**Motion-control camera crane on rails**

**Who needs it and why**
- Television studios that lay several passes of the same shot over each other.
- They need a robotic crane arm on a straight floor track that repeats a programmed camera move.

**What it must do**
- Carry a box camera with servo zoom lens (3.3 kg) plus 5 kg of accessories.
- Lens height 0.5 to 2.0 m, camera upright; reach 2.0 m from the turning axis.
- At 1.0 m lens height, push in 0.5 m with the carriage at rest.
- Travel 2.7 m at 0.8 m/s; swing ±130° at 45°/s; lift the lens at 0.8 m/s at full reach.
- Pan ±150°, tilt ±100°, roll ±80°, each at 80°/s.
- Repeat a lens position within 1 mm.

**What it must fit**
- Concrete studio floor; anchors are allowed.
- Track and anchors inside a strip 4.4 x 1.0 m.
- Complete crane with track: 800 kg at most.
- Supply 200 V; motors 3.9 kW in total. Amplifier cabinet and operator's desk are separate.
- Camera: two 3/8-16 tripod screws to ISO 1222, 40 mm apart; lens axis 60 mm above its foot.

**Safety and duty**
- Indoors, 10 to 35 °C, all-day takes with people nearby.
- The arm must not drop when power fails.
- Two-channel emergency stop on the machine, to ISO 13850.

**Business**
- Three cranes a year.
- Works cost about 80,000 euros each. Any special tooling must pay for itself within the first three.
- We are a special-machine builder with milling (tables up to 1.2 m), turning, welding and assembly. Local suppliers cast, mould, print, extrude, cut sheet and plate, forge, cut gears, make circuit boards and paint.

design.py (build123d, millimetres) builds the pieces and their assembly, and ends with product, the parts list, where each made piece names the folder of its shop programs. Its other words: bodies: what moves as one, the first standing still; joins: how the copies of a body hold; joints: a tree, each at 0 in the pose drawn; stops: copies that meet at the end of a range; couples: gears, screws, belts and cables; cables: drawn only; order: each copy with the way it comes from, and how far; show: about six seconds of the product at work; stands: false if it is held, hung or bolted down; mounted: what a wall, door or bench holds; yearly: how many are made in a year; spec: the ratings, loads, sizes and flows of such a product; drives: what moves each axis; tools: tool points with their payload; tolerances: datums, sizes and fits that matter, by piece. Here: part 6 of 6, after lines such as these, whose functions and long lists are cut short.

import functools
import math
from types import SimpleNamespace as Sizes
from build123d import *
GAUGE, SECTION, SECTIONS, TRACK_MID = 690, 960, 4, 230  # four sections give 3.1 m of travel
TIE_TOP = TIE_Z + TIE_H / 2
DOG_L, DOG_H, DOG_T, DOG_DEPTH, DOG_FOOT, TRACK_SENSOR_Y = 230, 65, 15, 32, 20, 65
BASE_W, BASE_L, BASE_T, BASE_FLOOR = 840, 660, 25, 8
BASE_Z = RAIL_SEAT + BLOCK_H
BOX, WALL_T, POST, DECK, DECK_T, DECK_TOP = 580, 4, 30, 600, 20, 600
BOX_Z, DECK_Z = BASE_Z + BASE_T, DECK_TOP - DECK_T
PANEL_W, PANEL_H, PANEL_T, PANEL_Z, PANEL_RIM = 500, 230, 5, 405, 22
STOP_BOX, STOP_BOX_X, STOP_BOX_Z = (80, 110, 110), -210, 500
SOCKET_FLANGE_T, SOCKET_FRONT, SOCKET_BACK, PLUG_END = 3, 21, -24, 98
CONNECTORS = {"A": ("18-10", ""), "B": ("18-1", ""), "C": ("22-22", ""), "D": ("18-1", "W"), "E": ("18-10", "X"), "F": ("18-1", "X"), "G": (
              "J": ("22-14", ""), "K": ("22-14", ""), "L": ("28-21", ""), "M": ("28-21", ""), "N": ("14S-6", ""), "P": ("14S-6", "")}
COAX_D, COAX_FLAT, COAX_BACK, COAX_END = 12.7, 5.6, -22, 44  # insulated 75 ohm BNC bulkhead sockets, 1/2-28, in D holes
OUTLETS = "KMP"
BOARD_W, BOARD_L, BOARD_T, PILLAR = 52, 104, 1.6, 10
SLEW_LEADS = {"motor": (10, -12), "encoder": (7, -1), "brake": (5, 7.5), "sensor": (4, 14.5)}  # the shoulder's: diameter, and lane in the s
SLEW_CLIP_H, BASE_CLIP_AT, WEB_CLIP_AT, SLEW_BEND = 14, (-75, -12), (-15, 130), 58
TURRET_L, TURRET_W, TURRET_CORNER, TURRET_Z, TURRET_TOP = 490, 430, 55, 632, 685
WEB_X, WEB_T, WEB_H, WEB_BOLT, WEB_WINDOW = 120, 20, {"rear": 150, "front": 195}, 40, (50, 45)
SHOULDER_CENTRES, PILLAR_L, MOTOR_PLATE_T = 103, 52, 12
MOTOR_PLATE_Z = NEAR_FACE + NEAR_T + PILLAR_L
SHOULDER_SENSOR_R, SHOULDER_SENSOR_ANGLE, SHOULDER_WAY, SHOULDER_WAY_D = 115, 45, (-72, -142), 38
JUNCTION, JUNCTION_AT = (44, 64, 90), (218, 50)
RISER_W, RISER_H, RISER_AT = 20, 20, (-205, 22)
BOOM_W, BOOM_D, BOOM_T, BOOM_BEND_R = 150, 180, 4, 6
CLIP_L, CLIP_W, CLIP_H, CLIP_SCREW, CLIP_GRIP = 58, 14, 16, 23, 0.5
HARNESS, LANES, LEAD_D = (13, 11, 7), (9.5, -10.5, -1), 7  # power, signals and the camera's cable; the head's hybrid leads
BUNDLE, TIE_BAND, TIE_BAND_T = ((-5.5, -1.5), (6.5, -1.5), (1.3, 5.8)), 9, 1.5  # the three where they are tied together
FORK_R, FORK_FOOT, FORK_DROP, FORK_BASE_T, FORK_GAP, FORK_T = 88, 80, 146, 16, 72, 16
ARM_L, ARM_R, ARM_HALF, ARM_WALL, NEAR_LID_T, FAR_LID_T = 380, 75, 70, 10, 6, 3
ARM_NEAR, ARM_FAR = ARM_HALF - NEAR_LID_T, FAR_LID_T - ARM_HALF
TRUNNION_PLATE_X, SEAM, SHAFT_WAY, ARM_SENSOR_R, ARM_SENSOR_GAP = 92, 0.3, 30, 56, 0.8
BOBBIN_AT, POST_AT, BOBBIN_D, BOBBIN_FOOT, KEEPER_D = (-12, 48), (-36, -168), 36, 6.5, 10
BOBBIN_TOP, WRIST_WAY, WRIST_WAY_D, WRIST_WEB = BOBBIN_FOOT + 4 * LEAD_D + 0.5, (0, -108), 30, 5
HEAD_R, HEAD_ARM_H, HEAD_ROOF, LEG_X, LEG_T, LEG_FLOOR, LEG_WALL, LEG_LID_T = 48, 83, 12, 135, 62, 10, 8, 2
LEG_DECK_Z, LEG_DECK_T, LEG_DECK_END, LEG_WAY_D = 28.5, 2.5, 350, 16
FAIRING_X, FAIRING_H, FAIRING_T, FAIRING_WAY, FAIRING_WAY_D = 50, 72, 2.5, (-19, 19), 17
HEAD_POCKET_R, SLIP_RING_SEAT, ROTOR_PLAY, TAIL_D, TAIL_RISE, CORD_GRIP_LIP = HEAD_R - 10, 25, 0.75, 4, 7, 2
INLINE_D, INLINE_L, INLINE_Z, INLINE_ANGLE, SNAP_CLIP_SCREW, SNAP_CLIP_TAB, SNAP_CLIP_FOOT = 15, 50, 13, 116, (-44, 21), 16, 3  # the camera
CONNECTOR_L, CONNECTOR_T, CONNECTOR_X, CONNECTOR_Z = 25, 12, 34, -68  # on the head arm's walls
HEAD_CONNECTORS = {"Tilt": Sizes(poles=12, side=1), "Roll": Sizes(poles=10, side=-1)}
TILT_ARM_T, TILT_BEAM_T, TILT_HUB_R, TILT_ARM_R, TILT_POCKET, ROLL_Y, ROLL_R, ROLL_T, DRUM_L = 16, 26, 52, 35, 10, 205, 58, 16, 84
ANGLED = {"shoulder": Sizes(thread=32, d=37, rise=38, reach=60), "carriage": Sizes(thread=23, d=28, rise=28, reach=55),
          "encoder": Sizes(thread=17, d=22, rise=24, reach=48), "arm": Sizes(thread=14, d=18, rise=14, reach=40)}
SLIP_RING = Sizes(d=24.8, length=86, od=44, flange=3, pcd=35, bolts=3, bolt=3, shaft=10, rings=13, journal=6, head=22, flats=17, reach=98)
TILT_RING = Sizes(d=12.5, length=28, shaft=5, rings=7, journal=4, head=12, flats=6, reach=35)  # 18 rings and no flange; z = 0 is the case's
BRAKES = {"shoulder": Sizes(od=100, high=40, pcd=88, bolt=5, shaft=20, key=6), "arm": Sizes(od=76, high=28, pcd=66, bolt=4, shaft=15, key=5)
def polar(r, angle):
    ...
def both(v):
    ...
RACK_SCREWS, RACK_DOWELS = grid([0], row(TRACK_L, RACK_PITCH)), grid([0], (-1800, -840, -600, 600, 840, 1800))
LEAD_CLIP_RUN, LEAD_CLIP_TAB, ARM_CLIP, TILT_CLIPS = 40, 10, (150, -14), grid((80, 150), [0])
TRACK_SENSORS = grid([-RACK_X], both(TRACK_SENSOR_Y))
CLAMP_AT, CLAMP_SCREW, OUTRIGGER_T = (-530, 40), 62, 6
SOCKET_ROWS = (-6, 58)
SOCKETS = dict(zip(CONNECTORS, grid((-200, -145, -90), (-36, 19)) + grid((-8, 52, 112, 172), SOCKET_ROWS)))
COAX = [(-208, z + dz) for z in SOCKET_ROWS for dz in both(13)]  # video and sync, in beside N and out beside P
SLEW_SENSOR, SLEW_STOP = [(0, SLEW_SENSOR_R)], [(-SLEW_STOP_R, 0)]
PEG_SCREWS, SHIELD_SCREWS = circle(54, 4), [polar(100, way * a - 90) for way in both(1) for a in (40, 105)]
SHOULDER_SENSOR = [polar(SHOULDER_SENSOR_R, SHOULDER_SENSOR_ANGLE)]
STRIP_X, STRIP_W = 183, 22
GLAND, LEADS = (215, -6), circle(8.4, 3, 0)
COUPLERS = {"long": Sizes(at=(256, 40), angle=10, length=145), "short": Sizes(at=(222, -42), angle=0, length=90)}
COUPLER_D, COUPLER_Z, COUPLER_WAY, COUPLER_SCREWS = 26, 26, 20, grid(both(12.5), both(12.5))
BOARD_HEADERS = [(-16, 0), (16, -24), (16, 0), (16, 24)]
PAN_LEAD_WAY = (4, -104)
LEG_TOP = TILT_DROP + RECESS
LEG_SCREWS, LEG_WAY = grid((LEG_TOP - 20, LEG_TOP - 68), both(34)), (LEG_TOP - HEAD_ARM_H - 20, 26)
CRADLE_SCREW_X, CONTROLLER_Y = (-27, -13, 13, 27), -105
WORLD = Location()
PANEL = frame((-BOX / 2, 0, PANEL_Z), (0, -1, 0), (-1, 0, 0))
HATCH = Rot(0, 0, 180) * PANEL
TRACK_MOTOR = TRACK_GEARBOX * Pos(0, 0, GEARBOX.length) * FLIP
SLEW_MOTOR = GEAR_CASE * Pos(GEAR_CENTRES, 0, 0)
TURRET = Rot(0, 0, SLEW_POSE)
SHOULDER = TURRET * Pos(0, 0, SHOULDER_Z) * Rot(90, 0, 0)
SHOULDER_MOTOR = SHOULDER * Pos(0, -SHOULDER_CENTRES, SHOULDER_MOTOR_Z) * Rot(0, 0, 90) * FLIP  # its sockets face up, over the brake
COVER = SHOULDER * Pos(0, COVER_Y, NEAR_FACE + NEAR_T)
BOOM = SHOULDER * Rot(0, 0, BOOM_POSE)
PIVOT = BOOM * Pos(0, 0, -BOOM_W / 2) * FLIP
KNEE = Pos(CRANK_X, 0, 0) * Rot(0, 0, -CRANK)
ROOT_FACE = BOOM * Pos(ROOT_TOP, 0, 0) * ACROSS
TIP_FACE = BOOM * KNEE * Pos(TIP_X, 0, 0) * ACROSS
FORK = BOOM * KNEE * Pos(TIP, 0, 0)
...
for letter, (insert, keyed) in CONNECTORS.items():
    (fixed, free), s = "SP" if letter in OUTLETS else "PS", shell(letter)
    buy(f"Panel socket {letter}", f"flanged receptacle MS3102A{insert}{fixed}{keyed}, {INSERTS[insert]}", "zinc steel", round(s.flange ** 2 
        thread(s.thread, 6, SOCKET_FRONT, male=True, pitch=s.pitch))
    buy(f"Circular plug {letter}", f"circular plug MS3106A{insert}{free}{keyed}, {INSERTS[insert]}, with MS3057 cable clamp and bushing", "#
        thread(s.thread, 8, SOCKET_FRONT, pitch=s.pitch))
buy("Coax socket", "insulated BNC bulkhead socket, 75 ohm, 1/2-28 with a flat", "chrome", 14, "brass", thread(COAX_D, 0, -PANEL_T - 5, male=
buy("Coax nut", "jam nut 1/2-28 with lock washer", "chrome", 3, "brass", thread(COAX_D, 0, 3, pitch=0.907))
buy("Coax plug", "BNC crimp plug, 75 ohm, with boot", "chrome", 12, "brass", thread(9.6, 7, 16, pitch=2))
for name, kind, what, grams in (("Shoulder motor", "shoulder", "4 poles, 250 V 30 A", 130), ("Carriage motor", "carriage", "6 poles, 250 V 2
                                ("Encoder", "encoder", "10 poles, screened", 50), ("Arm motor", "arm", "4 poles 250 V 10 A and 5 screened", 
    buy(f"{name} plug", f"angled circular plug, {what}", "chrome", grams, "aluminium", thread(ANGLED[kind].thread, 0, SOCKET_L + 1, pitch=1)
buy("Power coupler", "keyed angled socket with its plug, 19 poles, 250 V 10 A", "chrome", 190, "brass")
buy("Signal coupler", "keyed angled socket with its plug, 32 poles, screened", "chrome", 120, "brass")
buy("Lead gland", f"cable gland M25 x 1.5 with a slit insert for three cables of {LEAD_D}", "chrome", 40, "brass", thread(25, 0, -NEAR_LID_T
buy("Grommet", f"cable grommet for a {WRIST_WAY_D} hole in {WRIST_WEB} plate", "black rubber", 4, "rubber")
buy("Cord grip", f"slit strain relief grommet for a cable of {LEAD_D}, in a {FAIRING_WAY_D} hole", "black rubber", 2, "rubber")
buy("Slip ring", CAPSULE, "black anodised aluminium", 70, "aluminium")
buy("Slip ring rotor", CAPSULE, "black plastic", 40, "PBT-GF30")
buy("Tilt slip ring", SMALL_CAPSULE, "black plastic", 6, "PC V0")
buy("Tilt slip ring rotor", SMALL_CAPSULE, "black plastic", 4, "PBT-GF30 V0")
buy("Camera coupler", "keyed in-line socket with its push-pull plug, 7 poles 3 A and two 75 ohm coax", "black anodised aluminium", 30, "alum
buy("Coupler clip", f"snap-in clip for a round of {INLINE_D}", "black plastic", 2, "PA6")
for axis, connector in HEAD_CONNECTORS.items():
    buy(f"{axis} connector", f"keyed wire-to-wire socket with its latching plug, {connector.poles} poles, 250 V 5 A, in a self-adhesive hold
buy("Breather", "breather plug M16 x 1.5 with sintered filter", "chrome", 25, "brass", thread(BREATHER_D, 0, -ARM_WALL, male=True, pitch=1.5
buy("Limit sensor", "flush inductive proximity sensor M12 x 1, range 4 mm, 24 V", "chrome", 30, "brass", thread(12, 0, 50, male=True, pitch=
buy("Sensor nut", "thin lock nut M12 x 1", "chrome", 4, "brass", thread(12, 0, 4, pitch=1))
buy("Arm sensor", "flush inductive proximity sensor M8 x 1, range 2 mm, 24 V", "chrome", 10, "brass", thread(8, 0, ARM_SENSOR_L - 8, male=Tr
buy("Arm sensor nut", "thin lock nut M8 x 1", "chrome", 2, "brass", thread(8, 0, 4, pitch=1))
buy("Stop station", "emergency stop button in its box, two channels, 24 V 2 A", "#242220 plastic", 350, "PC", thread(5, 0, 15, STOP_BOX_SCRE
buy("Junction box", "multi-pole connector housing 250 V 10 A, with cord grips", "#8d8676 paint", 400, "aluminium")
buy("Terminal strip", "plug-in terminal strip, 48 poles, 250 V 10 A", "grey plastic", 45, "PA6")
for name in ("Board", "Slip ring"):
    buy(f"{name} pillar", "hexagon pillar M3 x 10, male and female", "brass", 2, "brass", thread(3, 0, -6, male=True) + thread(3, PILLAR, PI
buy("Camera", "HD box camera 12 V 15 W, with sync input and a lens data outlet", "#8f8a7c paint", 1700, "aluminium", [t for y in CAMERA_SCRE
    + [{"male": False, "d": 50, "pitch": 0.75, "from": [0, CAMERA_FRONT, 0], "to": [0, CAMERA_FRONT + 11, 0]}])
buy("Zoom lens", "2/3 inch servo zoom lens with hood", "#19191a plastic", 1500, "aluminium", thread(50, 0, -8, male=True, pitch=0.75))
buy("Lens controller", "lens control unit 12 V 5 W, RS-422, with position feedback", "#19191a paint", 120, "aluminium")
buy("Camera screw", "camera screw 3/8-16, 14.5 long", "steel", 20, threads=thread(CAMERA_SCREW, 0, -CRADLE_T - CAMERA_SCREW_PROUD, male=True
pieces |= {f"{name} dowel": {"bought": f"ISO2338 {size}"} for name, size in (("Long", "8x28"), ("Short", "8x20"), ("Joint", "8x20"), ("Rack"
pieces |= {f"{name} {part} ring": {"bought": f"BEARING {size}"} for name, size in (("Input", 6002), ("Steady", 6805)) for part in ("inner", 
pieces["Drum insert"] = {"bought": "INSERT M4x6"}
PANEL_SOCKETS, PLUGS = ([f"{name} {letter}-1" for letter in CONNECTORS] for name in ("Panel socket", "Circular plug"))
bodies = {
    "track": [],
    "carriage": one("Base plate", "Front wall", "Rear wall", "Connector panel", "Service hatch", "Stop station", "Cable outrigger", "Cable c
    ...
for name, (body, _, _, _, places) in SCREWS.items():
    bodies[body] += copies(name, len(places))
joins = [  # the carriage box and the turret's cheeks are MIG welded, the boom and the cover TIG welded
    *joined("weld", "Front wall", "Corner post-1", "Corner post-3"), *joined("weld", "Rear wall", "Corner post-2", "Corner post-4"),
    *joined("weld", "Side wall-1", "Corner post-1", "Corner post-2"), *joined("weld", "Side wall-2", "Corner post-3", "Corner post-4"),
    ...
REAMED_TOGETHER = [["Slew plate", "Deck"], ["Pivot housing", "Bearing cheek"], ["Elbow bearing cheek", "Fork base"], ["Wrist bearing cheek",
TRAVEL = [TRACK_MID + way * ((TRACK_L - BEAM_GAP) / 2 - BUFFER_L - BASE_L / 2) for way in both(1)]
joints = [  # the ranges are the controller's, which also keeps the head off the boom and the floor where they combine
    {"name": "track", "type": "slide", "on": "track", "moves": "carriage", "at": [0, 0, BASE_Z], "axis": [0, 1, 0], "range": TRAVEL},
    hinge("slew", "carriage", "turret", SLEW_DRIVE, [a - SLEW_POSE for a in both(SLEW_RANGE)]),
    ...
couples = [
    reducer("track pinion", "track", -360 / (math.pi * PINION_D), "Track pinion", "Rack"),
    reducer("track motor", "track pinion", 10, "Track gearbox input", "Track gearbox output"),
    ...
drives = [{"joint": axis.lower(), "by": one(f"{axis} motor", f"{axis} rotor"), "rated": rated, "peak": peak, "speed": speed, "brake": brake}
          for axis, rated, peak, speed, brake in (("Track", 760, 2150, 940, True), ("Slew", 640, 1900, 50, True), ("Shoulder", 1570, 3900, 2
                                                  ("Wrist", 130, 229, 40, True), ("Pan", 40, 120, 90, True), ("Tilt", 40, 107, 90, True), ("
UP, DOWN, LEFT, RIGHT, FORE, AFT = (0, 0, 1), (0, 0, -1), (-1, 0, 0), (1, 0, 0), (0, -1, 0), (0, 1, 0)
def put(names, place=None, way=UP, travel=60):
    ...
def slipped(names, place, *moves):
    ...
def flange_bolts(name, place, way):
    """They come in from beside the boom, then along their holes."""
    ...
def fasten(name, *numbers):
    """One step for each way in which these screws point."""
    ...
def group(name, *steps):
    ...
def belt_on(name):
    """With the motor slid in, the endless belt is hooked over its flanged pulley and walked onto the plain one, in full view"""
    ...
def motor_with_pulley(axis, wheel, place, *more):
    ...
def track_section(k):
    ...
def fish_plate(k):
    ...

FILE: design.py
def trunnion_plate(k):
    return group(f"trunnion plate {k}", put(f"Trunnion plate-{k}"), put(f"Trunnion-{k}", ARM, DOWN), fasten("Trunnion screw", *range(4 * k - 3, 4 * k + 1)),
                 put(f"Arm sensor-{k}", ARM, DOWN), put(f"Arm sensor nut-{k}", ARM, DOWN))


def wave_unit(axis):
    return [f"{axis} {part}" for part in ("reducer", "flexspline", "wave generator")]


order = group(
    "crane",
    # track: the sections are levelled, joined and anchored before the rails go on
    [track_section(k) for k in range(SECTIONS)], put("@section 1"),
    [s for k in range(1, SECTIONS) for s in (put(f"@section {k + 1}", WORLD, AFT, 80), *fish_plate(2 * k - 2), *fish_plate(2 * k - 1))],
    put(copies("Rail", 2), WORLD), fasten("Rail screw"), put("Rack bearer", WORLD), fasten("Bearer screw"), put("Rack", WORLD), fasten("Rack screw"),
    put(copies("Rack dowel", len(RACK_DOWELS)), WORLD), put(copies("Track dog", 2), WORLD), fasten("Dog screw"),
    put(["Ball block-2", "Ball block-4"], WORLD, FORE, 2050), put(["Ball block-1", "Ball block-3"], WORLD, FORE, 1550),
    put(copies("End stop", 2), WORLD, FORE, 110), put(copies("End stop", 3, 4), WORLD, AFT, 110), fasten("End stop bolt"),
    put(copies("Track buffer", 2), WORLD, AFT, 30), put(copies("Track buffer", 3, 4), WORLD, FORE, 30),
    # carriage
    group("box", put("Front wall"), put(["Corner post-1", "Corner post-3"], WORLD, AFT), put("Side wall-1", WORLD, LEFT), put("Side wall-2", WORLD, RIGHT),
          put(["Corner post-2", "Corner post-4"], WORLD, AFT), put("Rear wall", WORLD, AFT)),
    group("track drive", put(["Track gearbox", "Track gearbox output", "Track gearbox input"]), put("Track pinion", WORLD, DOWN, 80),
          put("Gearbox slide", WORLD, DOWN, 80), fasten("Gearbox screw"), put("Pinion guard", WORLD, DOWN), fasten("Guard screw")),
    group("carriage", put("Base plate"), put("@track drive", WORLD, DOWN, 140), fasten("Slide screw"), put(["Track motor", "Track rotor"], WORLD), fasten("Track motor screw"),
          put(["Carriage motor plug-1", "Encoder plug-1"], TRACK_MOTOR, RIGHT, 20),
          put(copies("Limit sensor", 2), WORLD), put(copies("Sensor nut", 2), WORLD), put("Earth lug-1", WORLD), fasten("Base earth screw"),
          put(copies("Board pillar", 4), WORLD), put("Brake board", WORLD), fasten("Base board screw"), put("Slew clip-1", WORLD), fasten("Base clip screw"),
          put("@box", WORLD, UP, 260), fasten("Post bolt"), put("Stop station", WORLD, AFT), fasten("Station screw"), put("Earth lug-6", WORLD, FORE, 20), fasten("Box earth screw", 2)),
    put("@carriage", WORLD, UP, 120), fasten("Block screw"), fasten("Base blanking screw"),
    group("clamp", put("Cable clamp"), put("Clamp pad", WORLD, DOWN)), put("Cable outrigger", WORLD), fasten("Outrigger screw"), put("@clamp", WORLD), fasten("Clamp screw"),
    # slew
    group("slew motor", put(["Slew motor", "Slew rotor"]), put("Slew pinion", WORLD), fasten("Slew pinion screw")),
    group("deck", put("Deck"), put(copies("Long dowel", 2), WORLD), put("Slew plate", WORLD), fasten("Slew plate screw"), put("Slew stop", WORLD),
          put("Limit sensor-3", WORLD, DOWN), put("Sensor nut-3", WORLD, DOWN),
          put(["Slew reducer", "Slew carrier", "Slew input shaft"], WORLD, UP, 100), fasten("Slew case screw"), put("Slew wheel", WORLD, DOWN), fasten("Wheel screw"),
          put("Gear case", WORLD, DOWN), fasten("Gear case screw"), put("Shaft seal", WORLD, DOWN), put("@slew motor", WORLD, DOWN), fasten("Slew motor screw"),
          put(["Carriage motor plug-2", "Encoder plug-2"], SLEW_MOTOR, RIGHT, 20)),
    put("@deck", WORLD, UP, 240), fasten("Deck screw"),
    group("panel", put("Connector panel"), put(PANEL_SOCKETS, PANEL), fasten("Socket screw"), put(copies("Coax socket", len(COAX)), PANEL), put(copies("Coax nut", len(COAX)), PANEL, DOWN, 30),
          put("Earth lug-5", PANEL, DOWN, 20), fasten("Box earth screw", 1)),
    put("@panel", PANEL, UP, 40), fasten("Panel screw"),
    put("Service hatch", HATCH), fasten("Hatch screw"), put(PLUGS + copies("Coax plug", len(COAX)), PANEL, UP, 30),
    group("turret base", put("Turret base"), put("Slew dog", WORLD, DOWN), fasten("Slew dog screw"), put(copies("Long dowel", 3, 4), WORLD)),
    put("@turret base", WORLD), fasten("Turret screw"), put("Cable tube", WORLD, UP, 200), fasten("Tube screw"), put("Junction box", WORLD), fasten("Junction screw"),
    put(["Earth lug-2", "Clip riser"], WORLD), fasten("Turret earth screw"), fasten("Riser screw"), put("Cable clip-5", WORLD), fasten("Loop clip screw"),
    # shoulder: the drive cheek is dowelled to the base, the bearing cheek follows the webs, and the bearing's housing follows the pivot
    group("drive cheek", put("Cheek shoe"), put("Drive cheek", WORLD)),
    group("bearing cheek", put("Plain shoe"), put("Bearing cheek", WORLD), put("Stop peg", PEG), fasten("Peg screw"), put(["Peg bush", "Groove shield"], PEG),
          put(copies("Shield sleeve", len(SHIELD_SCREWS)), PEG), fasten("Shield screw")),
    group("front web", put("Turret web"), put("Shoulder pad", SHOULDER_PAD), fasten("Pad screw")),
    group("rear web", put("Rear web"), put("Slew clip-2", SLEW_CLIPS[1]), fasten("Web clip screw")),
    group("small pulley", put("Shoulder motor pulley"), put(["Pulley inner ring", "Pulley outer ring"], SHOULDER)),
    group("motor plate", put("Motor plate"), put("Pulley housing", SHOULDER, UP, 80), put("Shoulder belt", SHOULDER, AFT, 200), put("@small pulley", SHOULDER, UP, 90),
          put(["Outboard inner ring", "Outboard outer ring"], SHOULDER, DOWN), put(["Shoulder motor", "Shoulder rotor"], SHOULDER, UP, 70), fasten("Shoulder motor screw"),
          fasten("Shoulder motor pulley screw")),

    group("cover", put("Cover half-1"), put("Cover half-2", COVER, LEFT), put("Cover cap", COVER)),
    group("shoulder", put("Boom root"), put(copies("Short dowel", 2), ROOT_FACE), put(["Shoulder reducer", "Shoulder carrier", "Shoulder input shaft"], SHOULDER), fasten("Shoulder case screw"),
          put("Shoulder pivot", PIVOT), fasten("Pivot screw"), put(copies("Limit dog", 2), PIVOT), fasten("Shoulder dog screw"),
          put(["Earth lug-3", "Lead clip"], PIVOT), fasten("Boom earth screw"), fasten("Lead clip screw"),
          put("@drive cheek", SHOULDER, UP, 150), fasten("Carrier screw"), put("@front web", WORLD, DOWN, 240), put("@rear web", WORLD, DOWN, 240), fasten("Near web bolt")),
    put("@shoulder", WORLD, UP, 120), fasten("Shoe bolt", 1, 2, 3, 4), put("@bearing cheek", PIVOT), fasten("Far web bolt"), fasten("Shoe bolt", 5, 6, 7, 8),
    put(["Pivot inner ring", "Pivot outer ring"], PIVOT), put("Pivot housing", PIVOT), fasten("Housing screw"), put(copies("Frame dowel", 2), PIVOT),
    put("Limit sensor-4", PIVOT), put("Sensor nut-4", PIVOT),
    put("Shoulder pulley", SHOULDER, UP, 110), fasten("Shoulder pulley screw"), put(copies("Plate pillar", 4), SHOULDER), put("@motor plate", SHOULDER, UP, 110),
    put(["Steady inner ring", "Steady outer ring"], SHOULDER), fasten("Pillar screw"), fasten("Tension screw"),
    put(["Shoulder brake", "Shoulder brake disc"], SHOULDER), fasten("Shoulder brake screw"), put(["Shoulder motor plug", "Encoder plug-3"], SHOULDER_MOTOR, RIGHT, 20),
    put("@cover", SHOULDER, UP, 270), fasten("Cover screw"),
    # boom
    group("boom", put("Boom far side"), put(["Boom top", "Boom bottom"], BOOM), put(copies("Diaphragm", 3), BOOM, UP, 160), put("Boom near side", BOOM),
          put("Root flange", ROOT_FACE, DOWN), put("Tip flange", TIP_FACE),
          [put(copies("Gusset", 2 * k + 1, 2 * k + 2), ROOT_FACE, way, 400) for k, way in enumerate((LEFT, RIGHT, FORE, AFT))]),
    put("@boom", ROOT_FACE), flange_bolts("Boom bolt", ROOT_FACE, 1), put(copies("Cable clip", 4), BOOM), fasten("Clip screw"),
    # outer arm
    [motor_with_pulley(axis, f"Arm motor pulley-{k + 1}", ARM, put(f"Arm motor plug-{k + 1}", ARM_PLUGS[k], UP, 20)) for k, axis in enumerate(("Elbow", "Wrist"))],
    trunnion_plate(1), trunnion_plate(2),
    group("coupler plate", put("Coupler plate"), put(["Lead gland", "Power coupler", "Signal coupler"], ARM), fasten("Coupler screw")),
    group("pan motor", put("Pan motor plate"), put(["Pan motor", "Pan rotor"], HANGER), fasten("Pan motor screw"), put("Head motor pulley-1", PAN_MOTOR), fasten("Pan motor pulley screw")),
    group("pan reducer", put(wave_unit("Pan")), put("Pan pulley", PAN_DRIVE), fasten("Pan pulley screw")),
    group("pan unit", put("Pan housing"), put("@pan reducer", HANGER, DOWN, 80), fasten("Pan case screw"), put("@pan motor", HANGER), belt_on("Pan belt"), fasten("Pan plate screw"),
          put("Pan lid", HANGER), fasten("Pan lid screw"), put("Coupler clip", HANGER), fasten("Coupler clip screw"), put("Wrist stop", HANGER), fasten("Wrist stop screw")),
    group("fork base", put("Fork base"), put("Elbow stop", FORK_BASE), fasten("Elbow stop screw")),
    group("elbow cheek", put("Elbow bearing cheek"), put(copies("Limit dog", 3, 4), ARM, DOWN, 20), fasten("Elbow dog screw")),
    group("wrist cheek", put("Wrist bearing cheek"), put(copies("Limit dog", 5, 6), ARM, DOWN, 20), fasten("Wrist dog screw"), put("Grommet", WRIST, UP, 15)),
    group("outer arm", put("Arm body"), put(copies("Plate dowel", 4), ARM), put(wave_unit("Elbow"), ARM, DOWN, 160), put(wave_unit("Wrist"), ARM, DOWN, 160), fasten("Elbow case screw"), fasten("Wrist case screw"),
          put(["Arm brake-1", "Arm brake disc-1"], ARM, UP, 90), put(["Arm brake-2", "Arm brake disc-2"], ARM, UP, 90), fasten("Arm brake screw"),
          put(copies("Medium nut plate", 2), ARM), put(copies("Belt tray", 2), ARM), fasten("Tray screw"), put(copies("Arm pulley", 2), ARM), fasten("Elbow pulley screw"), fasten("Wrist pulley screw"),
          put(["Input inner ring-1", "Input outer ring-1"], ARM), put(["Input inner ring-2", "Input outer ring-2"], ARM),
          put("@elbow motor", ARM, DOWN, 130), put("@wrist motor", ARM, DOWN, 130), belt_on("Arm belt-1"), belt_on("Arm belt-2"),
          put("@trunnion plate 1", ARM), put("@trunnion plate 2", ARM), fasten("Trunnion plate screw"), fasten("Arm motor screw"),
          put(["Terminal strip", "Earth lug-4"], ARM), fasten("Terminal screw"), fasten("Arm earth screw"),
          put(copies("Board pillar", 5, 8), ARM, DOWN, 110), put("Brake board-2", ARM, DOWN, 110), fasten("Arm board screw"),
          put(["Arm buffer", "Wrist buffer-1", "Breather"], ARM, FORE, 30), put(["Wrist buffer-2", "Elbow stop pin"], ARM, AFT, 30),
          put(["Elbow drive cheek", "Wrist drive cheek"], ARM, DOWN), fasten("Elbow output screw"), fasten("Wrist output screw"), put("Earth lug-7", ARM, DOWN, 20), fasten("Hanger earth screw"),
          put("@pan unit", ARM, UP, 220), fasten("Cheek screw", 5, 6, 7, 8), put(copies("Frame dowel", 9, 10), ARM, DOWN), put("Pan motor cover", HANGER, UP, 120), fasten("Pan cover screw"),
          put("@fork base", FORK_BASE, DOWN), fasten("Fork screw"), put(copies("Frame dowel", 3, 4), FORK_BASE, DOWN),
          put("@elbow cheek", ARM), put("@wrist cheek", ARM), put(["Fork inner ring-1", "Fork outer ring-1"], ARM), put(["Fork inner ring-2", "Fork outer ring-2"], ARM),
          fasten("Rib screw"), fasten("Cheek screw", 1, 2, 3, 4), put(copies("Frame dowel", 5, 8), ARM), put(["Elbow ring", "Wrist ring"], ARM), fasten("Elbow ring screw"), fasten("Wrist ring screw"),
          put(["Large bobbin", "Small bobbin", "Cable keeper"], ARM), fasten("Bobbin screw"), fasten("Guide screw")),
    put("@outer arm", TIP_FACE), flange_bolts("Tip bolt", TIP_FACE, -1), fasten("Fork blanking screw"), put("@coupler plate", ARM), fasten("Coupler plate screw"),
    put("Belt lid", ARM, AFT, 170), fasten("Belt lid screw"), put("Head lead clip", ARM), fasten("Arm clip screw"), put("Motor lid", ARM, AFT, 170), fasten("Motor lid screw"),
    # head
    put("Head arm", PAN, DOWN, 110), fasten("Pan output screw"), put(copies("Slip ring pillar", SLIP_RING.bolts), PAN, DOWN, 90),
    put(["Slip ring", "Slip ring rotor"], PAN, DOWN, 170), fasten("Slip ring screw"), slipped(one("Camera coupler"), HANGER, (0, 0, INLINE_D), (-90, 0, 0)),
    [slipped(one(f"{axis} connector"), PAN, (0, -5 * c.side, 0), (0, 0, -40)) for axis, c in HEAD_CONNECTORS.items()],
    motor_with_pulley("Tilt", "Head motor pulley-2", TILT_MOTOR), group("tilt slip ring", put("Cable sleeve"), put(["Tilt slip ring", "Tilt slip ring rotor"], LEG, UP, 40)),
    group("tilt reducer", put(wave_unit("Tilt")), put("@tilt slip ring", LEG, DOWN, 90), put("Tilt pulley", LEG), fasten("Tilt pulley screw")),
    group("leg", put("Head leg"), put("@tilt reducer", LEG, DOWN), fasten("Tilt case screw"), put("Tilt stop", LEG, DOWN), fasten("Tilt stop screw"), put("@tilt motor", LEG, DOWN),
          belt_on("Tilt belt"), fasten("Tilt motor screw"), put("Earth lug-8", LEG, DOWN, 20), fasten("Head earth screw")),
    put("@leg", LEG, UP, 140), fasten("Leg screw"), put("Leg deck", LEG, UP, 80), put(copies("Lead clip", 4, 5), LEG), fasten("Leg deck screw"),
    put("Leg lid", LEG), fasten("Leg lid screw"), put("Head fairing", PAN, DOWN), fasten("Fairing screw"), put("Cord grip", PAN, DOWN, 15),
    group("tilt arm", put("Tilt arm"), put("Stop pin-1", TILT_ARM), put(copies("Lead clip", 2, 3), TILT_ARM, DOWN, 20), fasten("Yoke clip screw")),
    put("@tilt arm", LEG, DOWN), fasten("Tilt output screw"),
    group("drum", put("Roll drum"), put(copies("Drum insert", 3), ROLL_DRIVE, DOWN, 20)), group("cradle back", put("Cradle back"), put("Stop pin-4", CRADLE_BACK, DOWN)),
    group("roll unit", put("Roll bracket"), put(copies("Stop pin", 2, 3), ROLL_DRIVE, DOWN), put(wave_unit("Roll"), ROLL_DRIVE, DOWN), fasten("Roll case screw"),
          put(["Roll motor", "Roll rotor"], ROLL_DRIVE), fasten("Roll motor screw"), put("Earth lug-9", ROLL_DRIVE, UP, 20), fasten("Yoke earth screw"), put("Roll connector-2", ROLL_DRIVE, UP, 90)),
    put("@roll unit", LEG, DOWN), fasten("Bracket screw"), put("@drum", ROLL_DRIVE, UP, 90), fasten("Drum screw"), put("@cradle back", CRADLE_BACK), fasten("Roll output screw"),
    put("Cradle plate", CRADLE, DOWN), fasten("Cradle screw"), put("Lens controller", CRADLE, DOWN), fasten("Controller screw"),
    put("Camera", CRADLE), put(copies("Camera screw", 2), CRADLE, DOWN, 30), put("Zoom lens", TILT, FORE, 30),
    [{"put": [tie], "in_place": "tied"} for tie in copies("Cable tie", len(CABLE_TIES))])["steps"]

# ---------------------------------------------------------------- electrics
# The floor cabinet (breaker, filter, two contactors, eight amplifiers, the lens's driver, safety relay) and the operator's desk are left out; their cables end at the connector panel.
# Rails: 200 V from the amplifiers, 13 A peak to the track and to the slew, 28 A to the shoulder, 8, 5, 3.3, 3.3 and 3.3 A to elbow, wrist, pan, tilt and roll;
#   24 V 5 A from the cabinet to the two brake boards (3 A fuse each), the sensors and the stop circuit; 5 V from each amplifier to its encoder; 12 V 2 A to camera and lens.
# Sockets A, B: slew motor and encoder. C, D: shoulder motor (4 x 2.5 mm2) and encoder, up the cable tube. E, F: track motor and encoder.
# The four leads in the cable tube are rated for 360 degrees of twist a metre, and stand on the slew's axis from the base plate up. They are laid untwisted and 10 slack with the slew
#   at the middle of its range; then their two clips are tightened, the upper through the bearing cheek's window
# Socket G: 24 V and three release signals to the carriage's brake board, which drives the track, slew and shoulder brakes.
# Socket H: two track sensors, the slew and shoulder sensors, and both channels of the carriage's stop button.
# Sockets J to P, in and out again to the turret's loop, the junction box and the boom: arm power (18 x 0.75 mm2, screened); arm signals (16 screened pairs: five encoders, two sensors,
#   24 V and three release signals); the camera's cable (12 V, two RS-422 pairs that command and read back zoom, focus and iris, and video and sync coax on BNC tails).
# Stop: the button on the carriage is for whoever works on it. The operator's, on the desk outside the sweep, and the hand box's, with its enabling switch, lie in series with it in
#   both channels. Any of them makes the amplifiers brake; at standstill, or after 1 s, the relay cuts the brakes' 24 V and release signals, and 0.1 s later opens the contactors.
#   On a power cut the brakes close in about 40 ms, since each coil is clamped at 55 V. They also close if a motor's torque leaves its model, as it does when a belt jumps or breaks.
# Limits: the controller stops the track 40 short of its buffers. One track sensor on a dog forces creep, and both cut the drive. The slew's, shoulder's, elbow's and wrist's sensors
#   cut their drives 1 degree past either end and stay on their dogs as far as the stops; after a reset only creep back into the range is allowed, its way known from the
#   absolute encoder. Pan, tilt and roll take their zero from their stops.
# In the arm the terminal strip feeds the two sensors, the second brake board (elbow; wrist; pan and tilt) and five hybrid leads of 7, with motor, earth, brake and separately
#   screened encoder cores: to the elbow and wrist motors, and on to the pan, tilt and roll motors.
# The head's leads are rated for 360 degrees of twist a metre, and are gripped at the wrist's keeper. None crosses the pan: tilt, roll and camera end on each side of its slip ring.
#   Its 5 A ways carry three phases and earth for each motor, and the camera's 12 V; its 2 A ways the tilt brake, both encoders, the lens's data and their screens; its coax video and sync.
#   Earthed rings lie between power and signals. The rotor's sheathed tails go to the strip and the camera's coupler, the case's to the tilt and roll connectors and the camera
# No lead goes through the tilt's axis either: a small slip ring there takes the roll motor's phases and earth on its 4 A ways, and its encoder and screen on its 2 A ways.
#   The rotor's tail goes to the roll connector in the head arm, the case's to a like one with the same pins in the roll drum, where the motor's lead plugs in
# A lead from the camera takes 12 V and the data pairs to the lens controller, and another goes from there to the lens's motors and their pots.
# The motors of track, slew, shoulder, elbow and wrist have angled plugs; those of the head have their leads moulded in. Every lead is threaded through its ways from the motor's
#   or the slip ring's end, before it is made off at the panel, the strip or its connector; only the camera's plugs, 15 across, go through a way, ahead of other leads
# Earth: base plate, box, connector panel, turret base, boom root, arm body, hanger, head leg and roll bracket each have a screw on bare metal and a lead of their own, from the power cables' earth cores;
#   the pan motor's plate is earthed by its motor's core, through a flange that is masked from the paint.
# Of the ties that hold cables together only three, on the two loops, are drawn
BLACK_CORD, PALE_CORD, GREY_CORD, EARTH_CORD = "black rubber", "#c9b868 plastic", "#9a9484 plastic", "#8fa63a plastic"


def via(body, place, *points):
    """Points of a cable on one body: (x, y, z), or with its direction (x, y, z, dx, dy, dz)."""
    return [[body, point(place, *p[:3]), heading(place, *p[3:]) if p[3:] else None] for p in points]


def cable(d, finish, *runs):
    stations = [list(station) for run in runs for station in run]
    for before, station, after in zip(stations, stations[1:], stations[2:]):
        if station[2] is None:
            back, on_ = Vector(station[1]) - Vector(before[1]), Vector(after[1]) - Vector(station[1])
            station[2] = [round(v, 6) for v in (back.normalized() * on_.length + on_.normalized() * back.length).normalized()]
    return {"d": d, "finish": finish, "through": stations}


def inside(*points):
    return via("carriage", WORLD, *points)


def in_arm(*points):
    return via("arm", ARM, *points)


def from_socket(letter):
    return via("carriage", SOCKET_PLACES[letter], (0, 0, -24, *DOWN))


def from_plug(letter):
    return via("carriage", SOCKET_PLACES[letter], (0, 0, PLUG_END, *UP))


def to_socket(letter):
    return via("carriage", SOCKET_PLACES[letter], (0, 0, -24, *UP))


def to_motor(body, place, name):
    return via(body, place, (*motor_plug(name), *LEFT))


def to_angled(body, place, kind, dy=0):
    return via(body, place, (ANGLED[kind].reach, dy, ANGLED[kind].rise, *LEFT))


def to_earth(body, k):
    return via(body, EARTHS[k], (LUG_END, 0, 2.5, *LEFT))


def at_board(k, header, way):
    return via(("carriage", "arm")[k], BOARDS[k], (*BOARD_HEADERS[header], PILLAR + BOARD_T + 7, *way))


def up_tube(lead, x, y):
    """From the clip on the base plate, up the slew's axis, to the clip on the rear web."""
    d, lane = SLEW_LEADS[lead]
    grip = [(along, lane, (d - CLIP_GRIP) / 2) for along in both(CLIP_W / 2)]
    return (via("carriage", SLEW_CLIPS[0], *[(*p, *RIGHT) for p in grip]) + inside((x, y, BASE_Z + BASE_FLOOR + SLEW_BEND, *UP)) + via("turret", TURRET, (x, y, 700, *UP))
            + via("turret", SLEW_CLIPS[1], *[(*p, *LEFT) for p in reversed(grip)]))


def into_cover(x, y):
    return via("turret", SHOULDER, *[(SHOULDER_WAY[0] + x, SHOULDER_WAY[1] + y, z, *UP) for z in (110, MOTOR_PLATE_Z + MOTOR_PLATE_T)])


def trailing(n, letter):
    d = HARNESS[0] if letter == "J" else 11
    (y, z), lane, layer = SOCKETS[letter], CLAMP_AT[1] + 9 * (n - 5) + 1.5 * ((letter >= "J") + (letter > "J") - 1), 6.4 * (n % 2) + d / 2
    low = BOX_Z + OUTRIGGER_T + layer
    return cable(d, GREY_CORD if letter in "DH" else BLACK_CORD, from_plug(letter),
                 inside((-436 - 26 * (z > 0), y + 0.08 * (lane - y), PANEL_Z + z - 52, 0, 0.002 * (lane - y), -1), (-515, lane, low, *LEFT), (-545, lane, low, *LEFT),
                        (-700, 15 + 1.2 * lane, 145 + layer), (-900, 80 + 1.4 * lane, 30 + layer), (-1100, 155 + 1.4 * lane, d / 2, -1, 0.4, 0)))


def jumper(n, inlet, outlet):
    rise = SOCKET_ROWS[1] - SOCKET_ROWS[0]
    return cable(HARNESS[n], BLACK_CORD, from_socket(inlet), via("carriage", SOCKET_PLACES[inlet], (0, -21, -100, *DOWN), (0, rise / 2, -154, *AFT), (0, rise + 21, -100, *UP)), to_socket(outlet))


def coax_jumper(k):
    rise = SOCKET_ROWS[1] - SOCKET_ROWS[0]
    return cable(3, BLACK_CORD, via("carriage", COAX_PLACES[k], (0, 0, COAX_BACK, *DOWN), (10 * k - 5, rise / 2, -60, *AFT), (0, rise, COAX_BACK, *UP)))


def coax_tail(k):
    """Leaves the camera cable's sheath in the clamp of plug N or P."""
    letter, side = "NP"[k // 2], both(1)[k % 2]
    return cable(3, BLACK_CORD, via("carriage", SOCKET_PLACES[letter], (-5, 3 * side, PLUG_END, *UP)), via("carriage", COAX_PLACES[k], (15, -5 * side, PLUG_END + 17, -1, 0.3 * side, 0), (0, 0, PLUG_END, *DOWN),
                                                                                                              (0, 0, COAX_END, *DOWN)))


def bundled(n, body, *frames):
    return [station for place in frames for station in via(body, place, (*BUNDLE[n], 0, *UP))]


def turret_loop(n, letter):
    """Hangs slack from its plug to the clip on the turret, long enough for both ends of the slew."""
    y, lane, z = SOCKETS[letter][0], RISER_AT[1] - LANES[n], TURRET_TOP + RISER_H + (HARNESS[n] - CLIP_GRIP) / 2
    return cable(HARNESS[n], BLACK_CORD, from_plug(letter), inside((-462, y, 400, *DOWN), (-482, (135, 168, 195)[n], 290)), bundled(n, "carriage", *LOOP),
                 via("turret", TURRET, (RISER_AT[0] - 65, lane - 4 - 0.3 * LANES[n], z + 5 * (n == 2)), *[(RISER_AT[0] + x, lane, z, *RIGHT) for x in both(12)], *[(x, lane, 728, *RIGHT) for x in both(WEB_X + 10)],
                     (JUNCTION_AT[0] - JUNCTION[0] / 2, JUNCTION_AT[1] - 1.5 * LANES[n], 728, *RIGHT)))


def up_boom(n):
    """From the junction box, in a loop that is slack for the shoulder's range, and up the boom to its last clip."""
    lane, z = LANES[n], BOOM_W / 2 + (HARNESS[n] - CLIP_GRIP) / 2
    return (via("turret", JUNCTION_PLACE, (0, 1.3 * lane, JUNCTION[2], *UP)) + bundled(n, "turret", *BOOM_LOOP[:2]) + bundled(n, "boom", BOOM_LOOP[2])
            + via("boom", BOOM, (335 - 0.5 * lane, -88 + lane, (96, 104, 89)[n]), (410, -50 + lane, z, *RIGHT), (1090, -50 + lane, z, *RIGHT), (1380, -52 + lane, z))
            + via("boom", BOOM * KNEE, *[(x, -42 + lane, z, *RIGHT) for x in (243, 257)]))


def over_elbow(n, bow):
    """Bows out from the fork, 30 longer than the opened elbow needs."""
    return via("boom", FORK, (-195, -46 + 1.3 * LANES[n], 100 + 0.4 * bow), (-85, -64 + 2 * LANES[n] - 0.2 * bow, 100 + bow))


def to_coupler(name):
    return via("arm", COUPLER_PLACES[name], (-COUPLERS[name].length, 0, COUPLER_Z, *RIGHT))


def cores(name, d, dx, dy, *way):
    """A bundle of cores from a coupler's socket, round the outside of the belt's tray, to the terminal strip."""
    x0, y0 = COUPLERS[name].at
    return cable(d, GREY_CORD, in_arm((x0 + dx, y0 + dy, ARM_HALF, *DOWN), *way))


def over_wrist(n):
    """Slack as far as the bobbin, gripped there by the keeper, and in through the cheek, where the arm never comes."""
    z, r, (x, y) = FORK_GAP + FORK_T + BOBBIN_FOOT + LEAD_D * (n + 0.5), (BOBBIN_D + LEAD_D - CLIP_GRIP) / 2, HEAD_WAYS[n]
    return via("hanger", WRIST, (-78, 64, z + 48), (BOBBIN_AT[0] - 4, BOBBIN_AT[1] + r + 4, z + 3, 1, 0, -0.25), (BOBBIN_AT[0] + r, BOBBIN_AT[1], z, *FORE), (5 + x, -20, z + 18), (x, -73, 136 - y, *FORE),
               (x, WRIST_WAY[1] + y, FORK_GAP + FORK_T, *DOWN))


def head_lead(n, k):
    x, y = GLAND[0] + LEADS[k][0], GLAND[1] + LEADS[k][1]
    return (in_arm((STRIP_FORE, y, 37 if k == 0 else 43, *RIGHT), (x, y, ARM_NEAR, *UP), (x, y, ARM_HALF + 14, *UP), (x + 16, y + 10, 134 + LEAD_D * n)) + over_wrist(n)
            + via("hanger", WRIST * Pos(*WRIST_WAY) * Pos(*HEAD_WAYS[n]), (0, TAIL_RISE, 26, *DOWN)))


def to_slip_ring(tail):
    return via("hanger", SLIP_RING_ROTOR * Rot(0, 0, ROTOR_TAILS_TURN), (*TAILS[tail], SLIP_RING.reach, *DOWN))


def from_slip_ring(tail):
    return via("head", SLIP_RING_CASE, (*TAILS[tail], -SLIP_RING.flange, *DOWN))


def at_inline(end):
    return via("hanger", SNAP_CLIP, (end * INLINE_L / 2, 0, INLINE_Z, *RIGHT))


def at_connector(axis, end, way):
    return via("head", CONNECTOR_PLACES[axis], (end * CONNECTOR_L / 2, 0, CONNECTOR_T / 2, *way))


def sensor_lead(end, *last):
    """Runs outside the belt's tray; its loop lets the trunnion plate lift off."""
    return cable(3, GREY_CORD, via("arm", end, (-ARM_SENSOR_R, 0, ARM_SENSOR_Z - ARM_SENSOR_L, *DOWN), (-54, -15, 24), (-29, -49, 24), (25, -56, 42), (100, -58, 57), (140, -58, 58)), in_arm(*last))


STRIP_AFT, STRIP_FORE = (STRIP_X + x for x in both(STRIP_W / 2))
HEAD_WAYS = [(3.6, 3.6), (-3.6, 3.6), (3.6, -3.6), (-3.6, -3.6)]  # pan, camera, tilt and roll, in the grommet
TAILS, ROTOR_TAILS_TURN = dict(zip(("tilt", "camera", "roll"), LEADS)), -30
cables = [
    *[trailing(n, letter) for n, letter in enumerate(letter for letter in CONNECTORS if letter not in OUTLETS)],
    *[turret_loop(n, letter) for n, letter in enumerate(OUTLETS)],
    *[jumper(n, *pair) for n, pair in enumerate(zip("JLN", OUTLETS))],
    *[coax_jumper(k) for k in range(2)], *[coax_tail(k) for k in range(len(COAX))],
    # earth
    cable(4, EARTH_CORD, from_socket("E"), inside((-215, -92, 290)), to_earth("carriage", 0)),
    cable(4, EARTH_CORD, from_socket("A"), inside((-250, -203, 345, *DOWN)), to_earth("carriage", 4)),
    cable(4, EARTH_CORD, from_socket("J"), inside((-215, 80, 360), (-125, 200, 370), (-120, 268, 392)), to_earth("carriage", 5)),
    cable(4, EARTH_CORD, via("turret", JUNCTION_PLACE, (0, -JUNCTION[1] / 2, 45, *FORE)), to_earth("turret", 1)),
    cable(4, EARTH_CORD, via("turret", JUNCTION_PLACE, (0, 26, JUNCTION[2], *UP)), *[via("turret", place, (-15, -1.5, 0, *UP)) for place in BOOM_LOOP[:2]],
          via("boom", LEAD_CLIP, (60, 0, 2.5, *LEFT), (0, 0, 2.5, *LEFT)), to_earth("boom", 2)),
    cable(4, EARTH_CORD, in_arm((STRIP_AFT, -27, 40, *LEFT), (156, -41, 39, *FORE)), to_earth("arm", 3)),
    cable(4, EARTH_CORD, via("hanger", PAN_MOTOR, (29, 0, -71, *RIGHT)), via("hanger", HANGER, (5, 135, -55)), to_earth("hanger", 6)),
    cable(4, EARTH_CORD, via("head", TILT_MOTOR, (25, 0, motor_plug("100 W")[2] + 11, *UP)), via("head", LEG, (LEG_TOP - HEAD_ARM_H + 9, -8, -22, -0.5, -0.3, 1)), to_earth("head", 7)),
    cable(4, EARTH_CORD, via("yoke", ROLL_DRIVE, (25, -9, ROLL_T - motor_plug("50 W")[2], *FORE), (33, -28, ROLL_T + 24, 0.4, 0, -1)), to_earth("yoke", 8)),
    # track and slew
    cable(10, BLACK_CORD, from_socket("A"), to_angled("carriage", CARRIAGE_PLUGS[1], "carriage", 3)),
    cable(7, BLACK_CORD, from_socket("B"), inside((-170, -168, 408)), to_angled("carriage", ENCODER_PLUGS[1], "encoder")),
    cable(10, BLACK_CORD, from_socket("E"), inside((-110, -42, 325), (140, -25, 345)), to_angled("carriage", CARRIAGE_PLUGS[0], "carriage", -3)),
    cable(7, BLACK_CORD, from_socket("F"), inside((-110, -42, 345), (135, -20, 385)), to_angled("carriage", ENCODER_PLUGS[0], "encoder")),
    cable(6, GREY_CORD, from_socket("G"), inside((-190, 20, 360), (-135, 90, 310), (-76, 168, 260)), at_board(0, 0, DOWN)),
    cable(5, GREY_CORD, at_board(0, 1, UP), inside((-20, 90, 290), (160, 20, 345)), to_angled("carriage", CARRIAGE_PLUGS[0], "carriage", 5)),
    cable(5, GREY_CORD, at_board(0, 2, UP), inside((-55, 80, 290), (-125, -80, 305), (-115, -150, 415)), to_angled("carriage", CARRIAGE_PLUGS[1], "carriage", -5)),
    *[cable(4, GREY_CORD, inside((x, y, TIE_TOP + DOG_H + 2 + SENSOR_L, *UP), (x - 20, 0.5 * y, 330), (-220, 0.12 * y, 445)), to_socket("H")) for x, y in TRACK_SENSORS],
    cable(4, GREY_CORD, inside((*SLEW_SENSOR[0], SLEW_SENSOR_Z - SENSOR_L, *DOWN), (-40, 140, 495), (-150, 25, 470)), to_socket("H")),
    cable(6, GREY_CORD, inside((STOP_BOX_X, BOX / 2, STOP_BOX_Z, *FORE), (-195, 70, 500), (-215, 12, 472)), to_socket("H")),
    # shoulder
    cable(10, BLACK_CORD, from_socket("C"), inside((-175, -95, 285, 0.2, 0.5, -1)), up_tube("motor", 0, -12), into_cover(-4, -4), via("turret", SHOULDER, (-96, -75, 300)), to_angled("turret", SHOULDER_PLUG, "shoulder")),
    cable(7, BLACK_CORD, from_socket("D"), inside((-165, -75, 300, 0.15, 0.5, -1)), up_tube("encoder", 2, -3), into_cover(7, 1), via("turret", SHOULDER, (-86, -85, 360)), to_angled("turret", ENCODER_PLUGS[2], "encoder")),
    cable(5, GREY_CORD, at_board(0, 3, UP), inside((-95, 135, 320, -0.6, -0.8, 0), (-135, 0, 250, 0, -0.3, -1)), up_tube("brake", -4, 2), into_cover(-3, 8),
          via("turret", SHOULDER, (-74, -105, 258), (-74, -42, 252), (*polar(BRAKES["shoulder"].od / 2, 200), 240, *polar(1, 20), 0))),
    cable(4, GREY_CORD, from_socket("H"), inside((-165, 10, 360, 0.1, 0, -1), (-155, 8, 260, 0.1, 0, -1)), up_tube("sensor", 1, 6),
          via("turret", SHOULDER, (-88, -168, 18, *RIGHT), (45, -274, 12), (135, -284, 0, *RIGHT), (165, -280, -95), (150, -215, -160), (88, 52, -165), (*SHOULDER_SENSOR[0], SHOULDER_SENSOR_Z - SENSOR_L, *UP))),
    # boom: power, signals, and the camera's cable
    cable(HARNESS[0], PALE_CORD, up_boom(0), over_elbow(0, 100), to_coupler("long")),
    cable(HARNESS[1], PALE_CORD, up_boom(1), over_elbow(1, 135), to_coupler("short")),

    cable(HARNESS[2], BLACK_CORD, up_boom(2), over_elbow(2, 110), via("arm", HEAD_CLIPS[0], *[(x, 0, LEAD_D / 2 + 0.5, *RIGHT) for x in both(4)]), in_arm((192, -14, 112), (233, 22, 150)), over_wrist(1),
          via("hanger", HANGER, (-13, -54, -105, -0.35, 1, -0.25)), at_inline(-1)),
    cable(LEAD_D, BLACK_CORD, at_inline(1), via("hanger", HANGER, (-40, 60, -114, 0.85, 0.52, 0.15), (-6, 52, -108, 0.52, -0.85, 0.15), (-2, 28, -105, 0.08, -1, 0)), to_slip_ring("camera")),
    cable(LEAD_D, BLACK_CORD, from_slip_ring("camera"), via("head", CORD_GRIP, *[(0, 0, z, *DOWN) for z in (CORD_GRIP_LIP, -FAIRING_T - CORD_GRIP_LIP)]),
          via("head", PAN, (-35, 22, -113, -0.84, 0.18, -0.52), (-69, 28, -146), (-84, 0, -245), (-92, -67, -310), (-96, -125, -385), (-100, -70, -455)), via("cradle", TILT, (-48, 25, -10, *RIGHT))),
    # outer arm
    cores("long", 6, -4, -4, (226, 31, 46), (STRIP_FORE, 12, 45, -1, -0.5, 0)), cores("long", 6, -4, 4, (225, 38, 47), (STRIP_FORE, 20, 45, -1, -0.5, 0)),
    cores("long", 6, 4, 0, (230, 40, 41), (STRIP_FORE, 26, 38, -1, -0.4, 0)),
    cores("short", 5.5, 2, 3, (STRIP_FORE, -18, 44, -1, 0.8, 0)), cores("short", 5.5, -2, -3, (STRIP_FORE, -26, 44, -1, 0.8, 0)),
    cable(LEAD_D, BLACK_CORD, in_arm((STRIP_AFT, 24, 45, -1, 0.7, 0), (146, 42, 47)), to_angled("arm", ARM_PLUGS[0], "arm")),
    cable(LEAD_D, BLACK_CORD, in_arm((190, -30, 42, 0.25, -1, 0), (214, -55, 46, 1, -0.3, 0.1), (241, -55, 43)), to_angled("arm", ARM_PLUGS[1], "arm")),
    cable(5, GREY_CORD, in_arm((STRIP_AFT, -22, 47, -1, -0.7, 0.1), (131, -53, 26, *DOWN), (148, -48, -22), (171, -20, -24)), at_board(1, 0, DOWN)),
    cable(4, GREY_CORD, at_board(1, 3, UP), in_arm((185, -48, -34), (130, -55, -14), (122, -53, 28, *UP), (98, -51, 47), (48, -49, 41), (14, -55, 22), (0, -38, 12, *AFT))),
    cable(4, GREY_CORD, at_board(1, 1, UP), in_arm((232, 48, -22), (257, 54, 4), (258, 54, 28, *UP), (282, 52, 47), (332, 49, 41), (366, 55, 19), (ARM_L, 38, 5, *FORE))),
    cable(4, GREY_CORD, at_board(1, 2, UP), in_arm((212, 42, -28), (247, 55, 0), (250, 54, 28, *UP), (226, 54, 49), (191, 30, 42, -0.4, -1, 0))),
    sensor_lead(ARM_ENDS[0], (177, -30, 46, 0.5, 1, 0)), sensor_lead(ARM_ENDS[1], (186, 30, 47, -0.5, -1, 0)),
    # head
    cable(LEAD_D, BLACK_CORD, head_lead(0, 0), via("hanger", WRIST, (*PAN_LEAD_WAY, -FORK_GAP - FORK_T, *DOWN)), via("hanger", HANGER, (25, 152, -82)), to_motor("hanger", PAN_MOTOR, "100 W")),
    cable(LEAD_D, BLACK_CORD, head_lead(2, 1), to_slip_ring("tilt")), cable(LEAD_D, BLACK_CORD, head_lead(3, 2), to_slip_ring("roll")),
    cable(TAIL_D, GREY_CORD, from_slip_ring("tilt"), via("head", PAN, (14, 13, -40, 0.6, 0.8, 0), (46, 30, -40, *RIGHT), (60.5, 31, -54, *DOWN)), at_connector("Tilt", 1, LEFT)),
    cable(TAIL_D, GREY_CORD, from_slip_ring("roll"), via("head", PAN, (-1, -18, -55, 0.2, -0.7, -0.7)), at_connector("Roll", -1, RIGHT)),
    cable(LEAD_D, BLACK_CORD, at_connector("Tilt", -1, LEFT),
          via("head", PAN, (-2, 9, -68, *FORE), (21, -14, -68, *RIGHT), (LEG_X + motor_plug("100 W")[2] - 11, 0, -66.5, *RIGHT))),
    cable(TAIL_D, BLACK_CORD, at_connector("Roll", 1, RIGHT), via("head", PAN, (85, -25, -84)),
          via("head", LEG, (*LEG_WAY, -4, *UP), (*LEG_WAY, LEG_DECK_Z, *UP), (LEG_WAY[0] - 26, 20, 54, -1, -0.25, 0)),
          *[via("head", clip, *[(x, 0, TAIL_D / 2 + 0.5, *RIGHT) for x in both(4)]) for clip in reversed(LEG_CLIPS)], via("head", LEG, (100, 8, 40), (25, 2, 58, *LEFT)),
          via("head", TILT_RING_PLACE, (0, 0, TILT_RING.reach, *DOWN))),
    cable(TAIL_D, BLACK_CORD, via("yoke", TILT_RING_PLACE, (0, 0, 0, *DOWN)),
          via("yoke", TILT_ARM, (0, 0, 22, *DOWN), (17, 0, 5, *RIGHT), *[(x, 0, TILT_POCKET - TAIL_D / 2 - 0.5, *RIGHT) for x in (TILT_CLIPS[0][0] - 4, ROLL_Y + ROLL_T)]),
          via("yoke", ROLL_MOTOR, (ROLL_R, 0, motor_plug("50 W")[2], *LEFT), (37, -16, -28, -0.3, -0.6, 0.75)), via("yoke", DRUM_CONNECTOR, (CONNECTOR_L / 2, 0, CONNECTOR_T / 2, *LEFT))),
    cable(LEAD_D, BLACK_CORD, via("yoke", DRUM_CONNECTOR, (-CONNECTOR_L / 2, 0, CONNECTOR_T / 2, *LEFT)),
          via("yoke", ROLL_MOTOR, (-44, -2, -24, 0, 1, -0.6), (0, 35, -50, *RIGHT), (24.5, 9, -51, *FORE))),
    cable(6, GREY_CORD, via("cradle", TILT, (-48, 100, 28, *LEFT), (-72, 74, 34, *FORE), (-64, -5, 22), (-56, -35, -30), (-48, -72, -72), (-18, CONTROLLER_Y, -76, *RIGHT))),
    cable(4, BLACK_CORD, via("cradle", TILT, (18, CONTROLLER_Y, -76, 1, 0, -0.1), (68, CONTROLLER_Y, -32, *UP), (41, CONTROLLER_Y, 0, *LEFT)))]

product = {
    "name": "Rail-mounted motion-control camera crane",
    "yearly": 3,
    "pieces": pieces,
    "bodies": bodies,
    "joins": joins,
    "tolerances": {"together": REAMED_TOGETHER},
    "joints": joints,
    "stops": [{"joint": "track", "at": at, "between": one("Base plate", buffer)} for at, buffer in zip(TRAVEL, ("Track buffer-1", "Track buffer-3"))],
    "couples": couples,
    "drives": drives,
    "tools": [{"on": "Cradle plate-1", "at": point(TILT), "payload_kg": 5}],  # besides the camera and lens that are drawn
    "cables": cables,
    "order": order,
    "show": [{"move": {"track": -700, "slew": 40, "shoulder": -35, "elbow": 25, "wrist": 7, "pan": 30, "tilt": -20}, "seconds": 2},
             {"move": {"track": 900, "slew": 75, "shoulder": -52, "elbow": 60, "wrist": -11, "pan": -45, "tilt": -35, "roll": 25}, "seconds": 2.6},
             {"move": {"track": 0, "slew": 0, "shoulder": 0, "elbow": 0, "wrist": 0, "pan": 0, "tilt": 0, "roll": 0}, "seconds": 2}],
    "stands": False,
    "mounted": copies("Levelling foot", 4 * SECTIONS),
    "spec": {"grams": 600000, "volts": 200, "watts": 3900}}
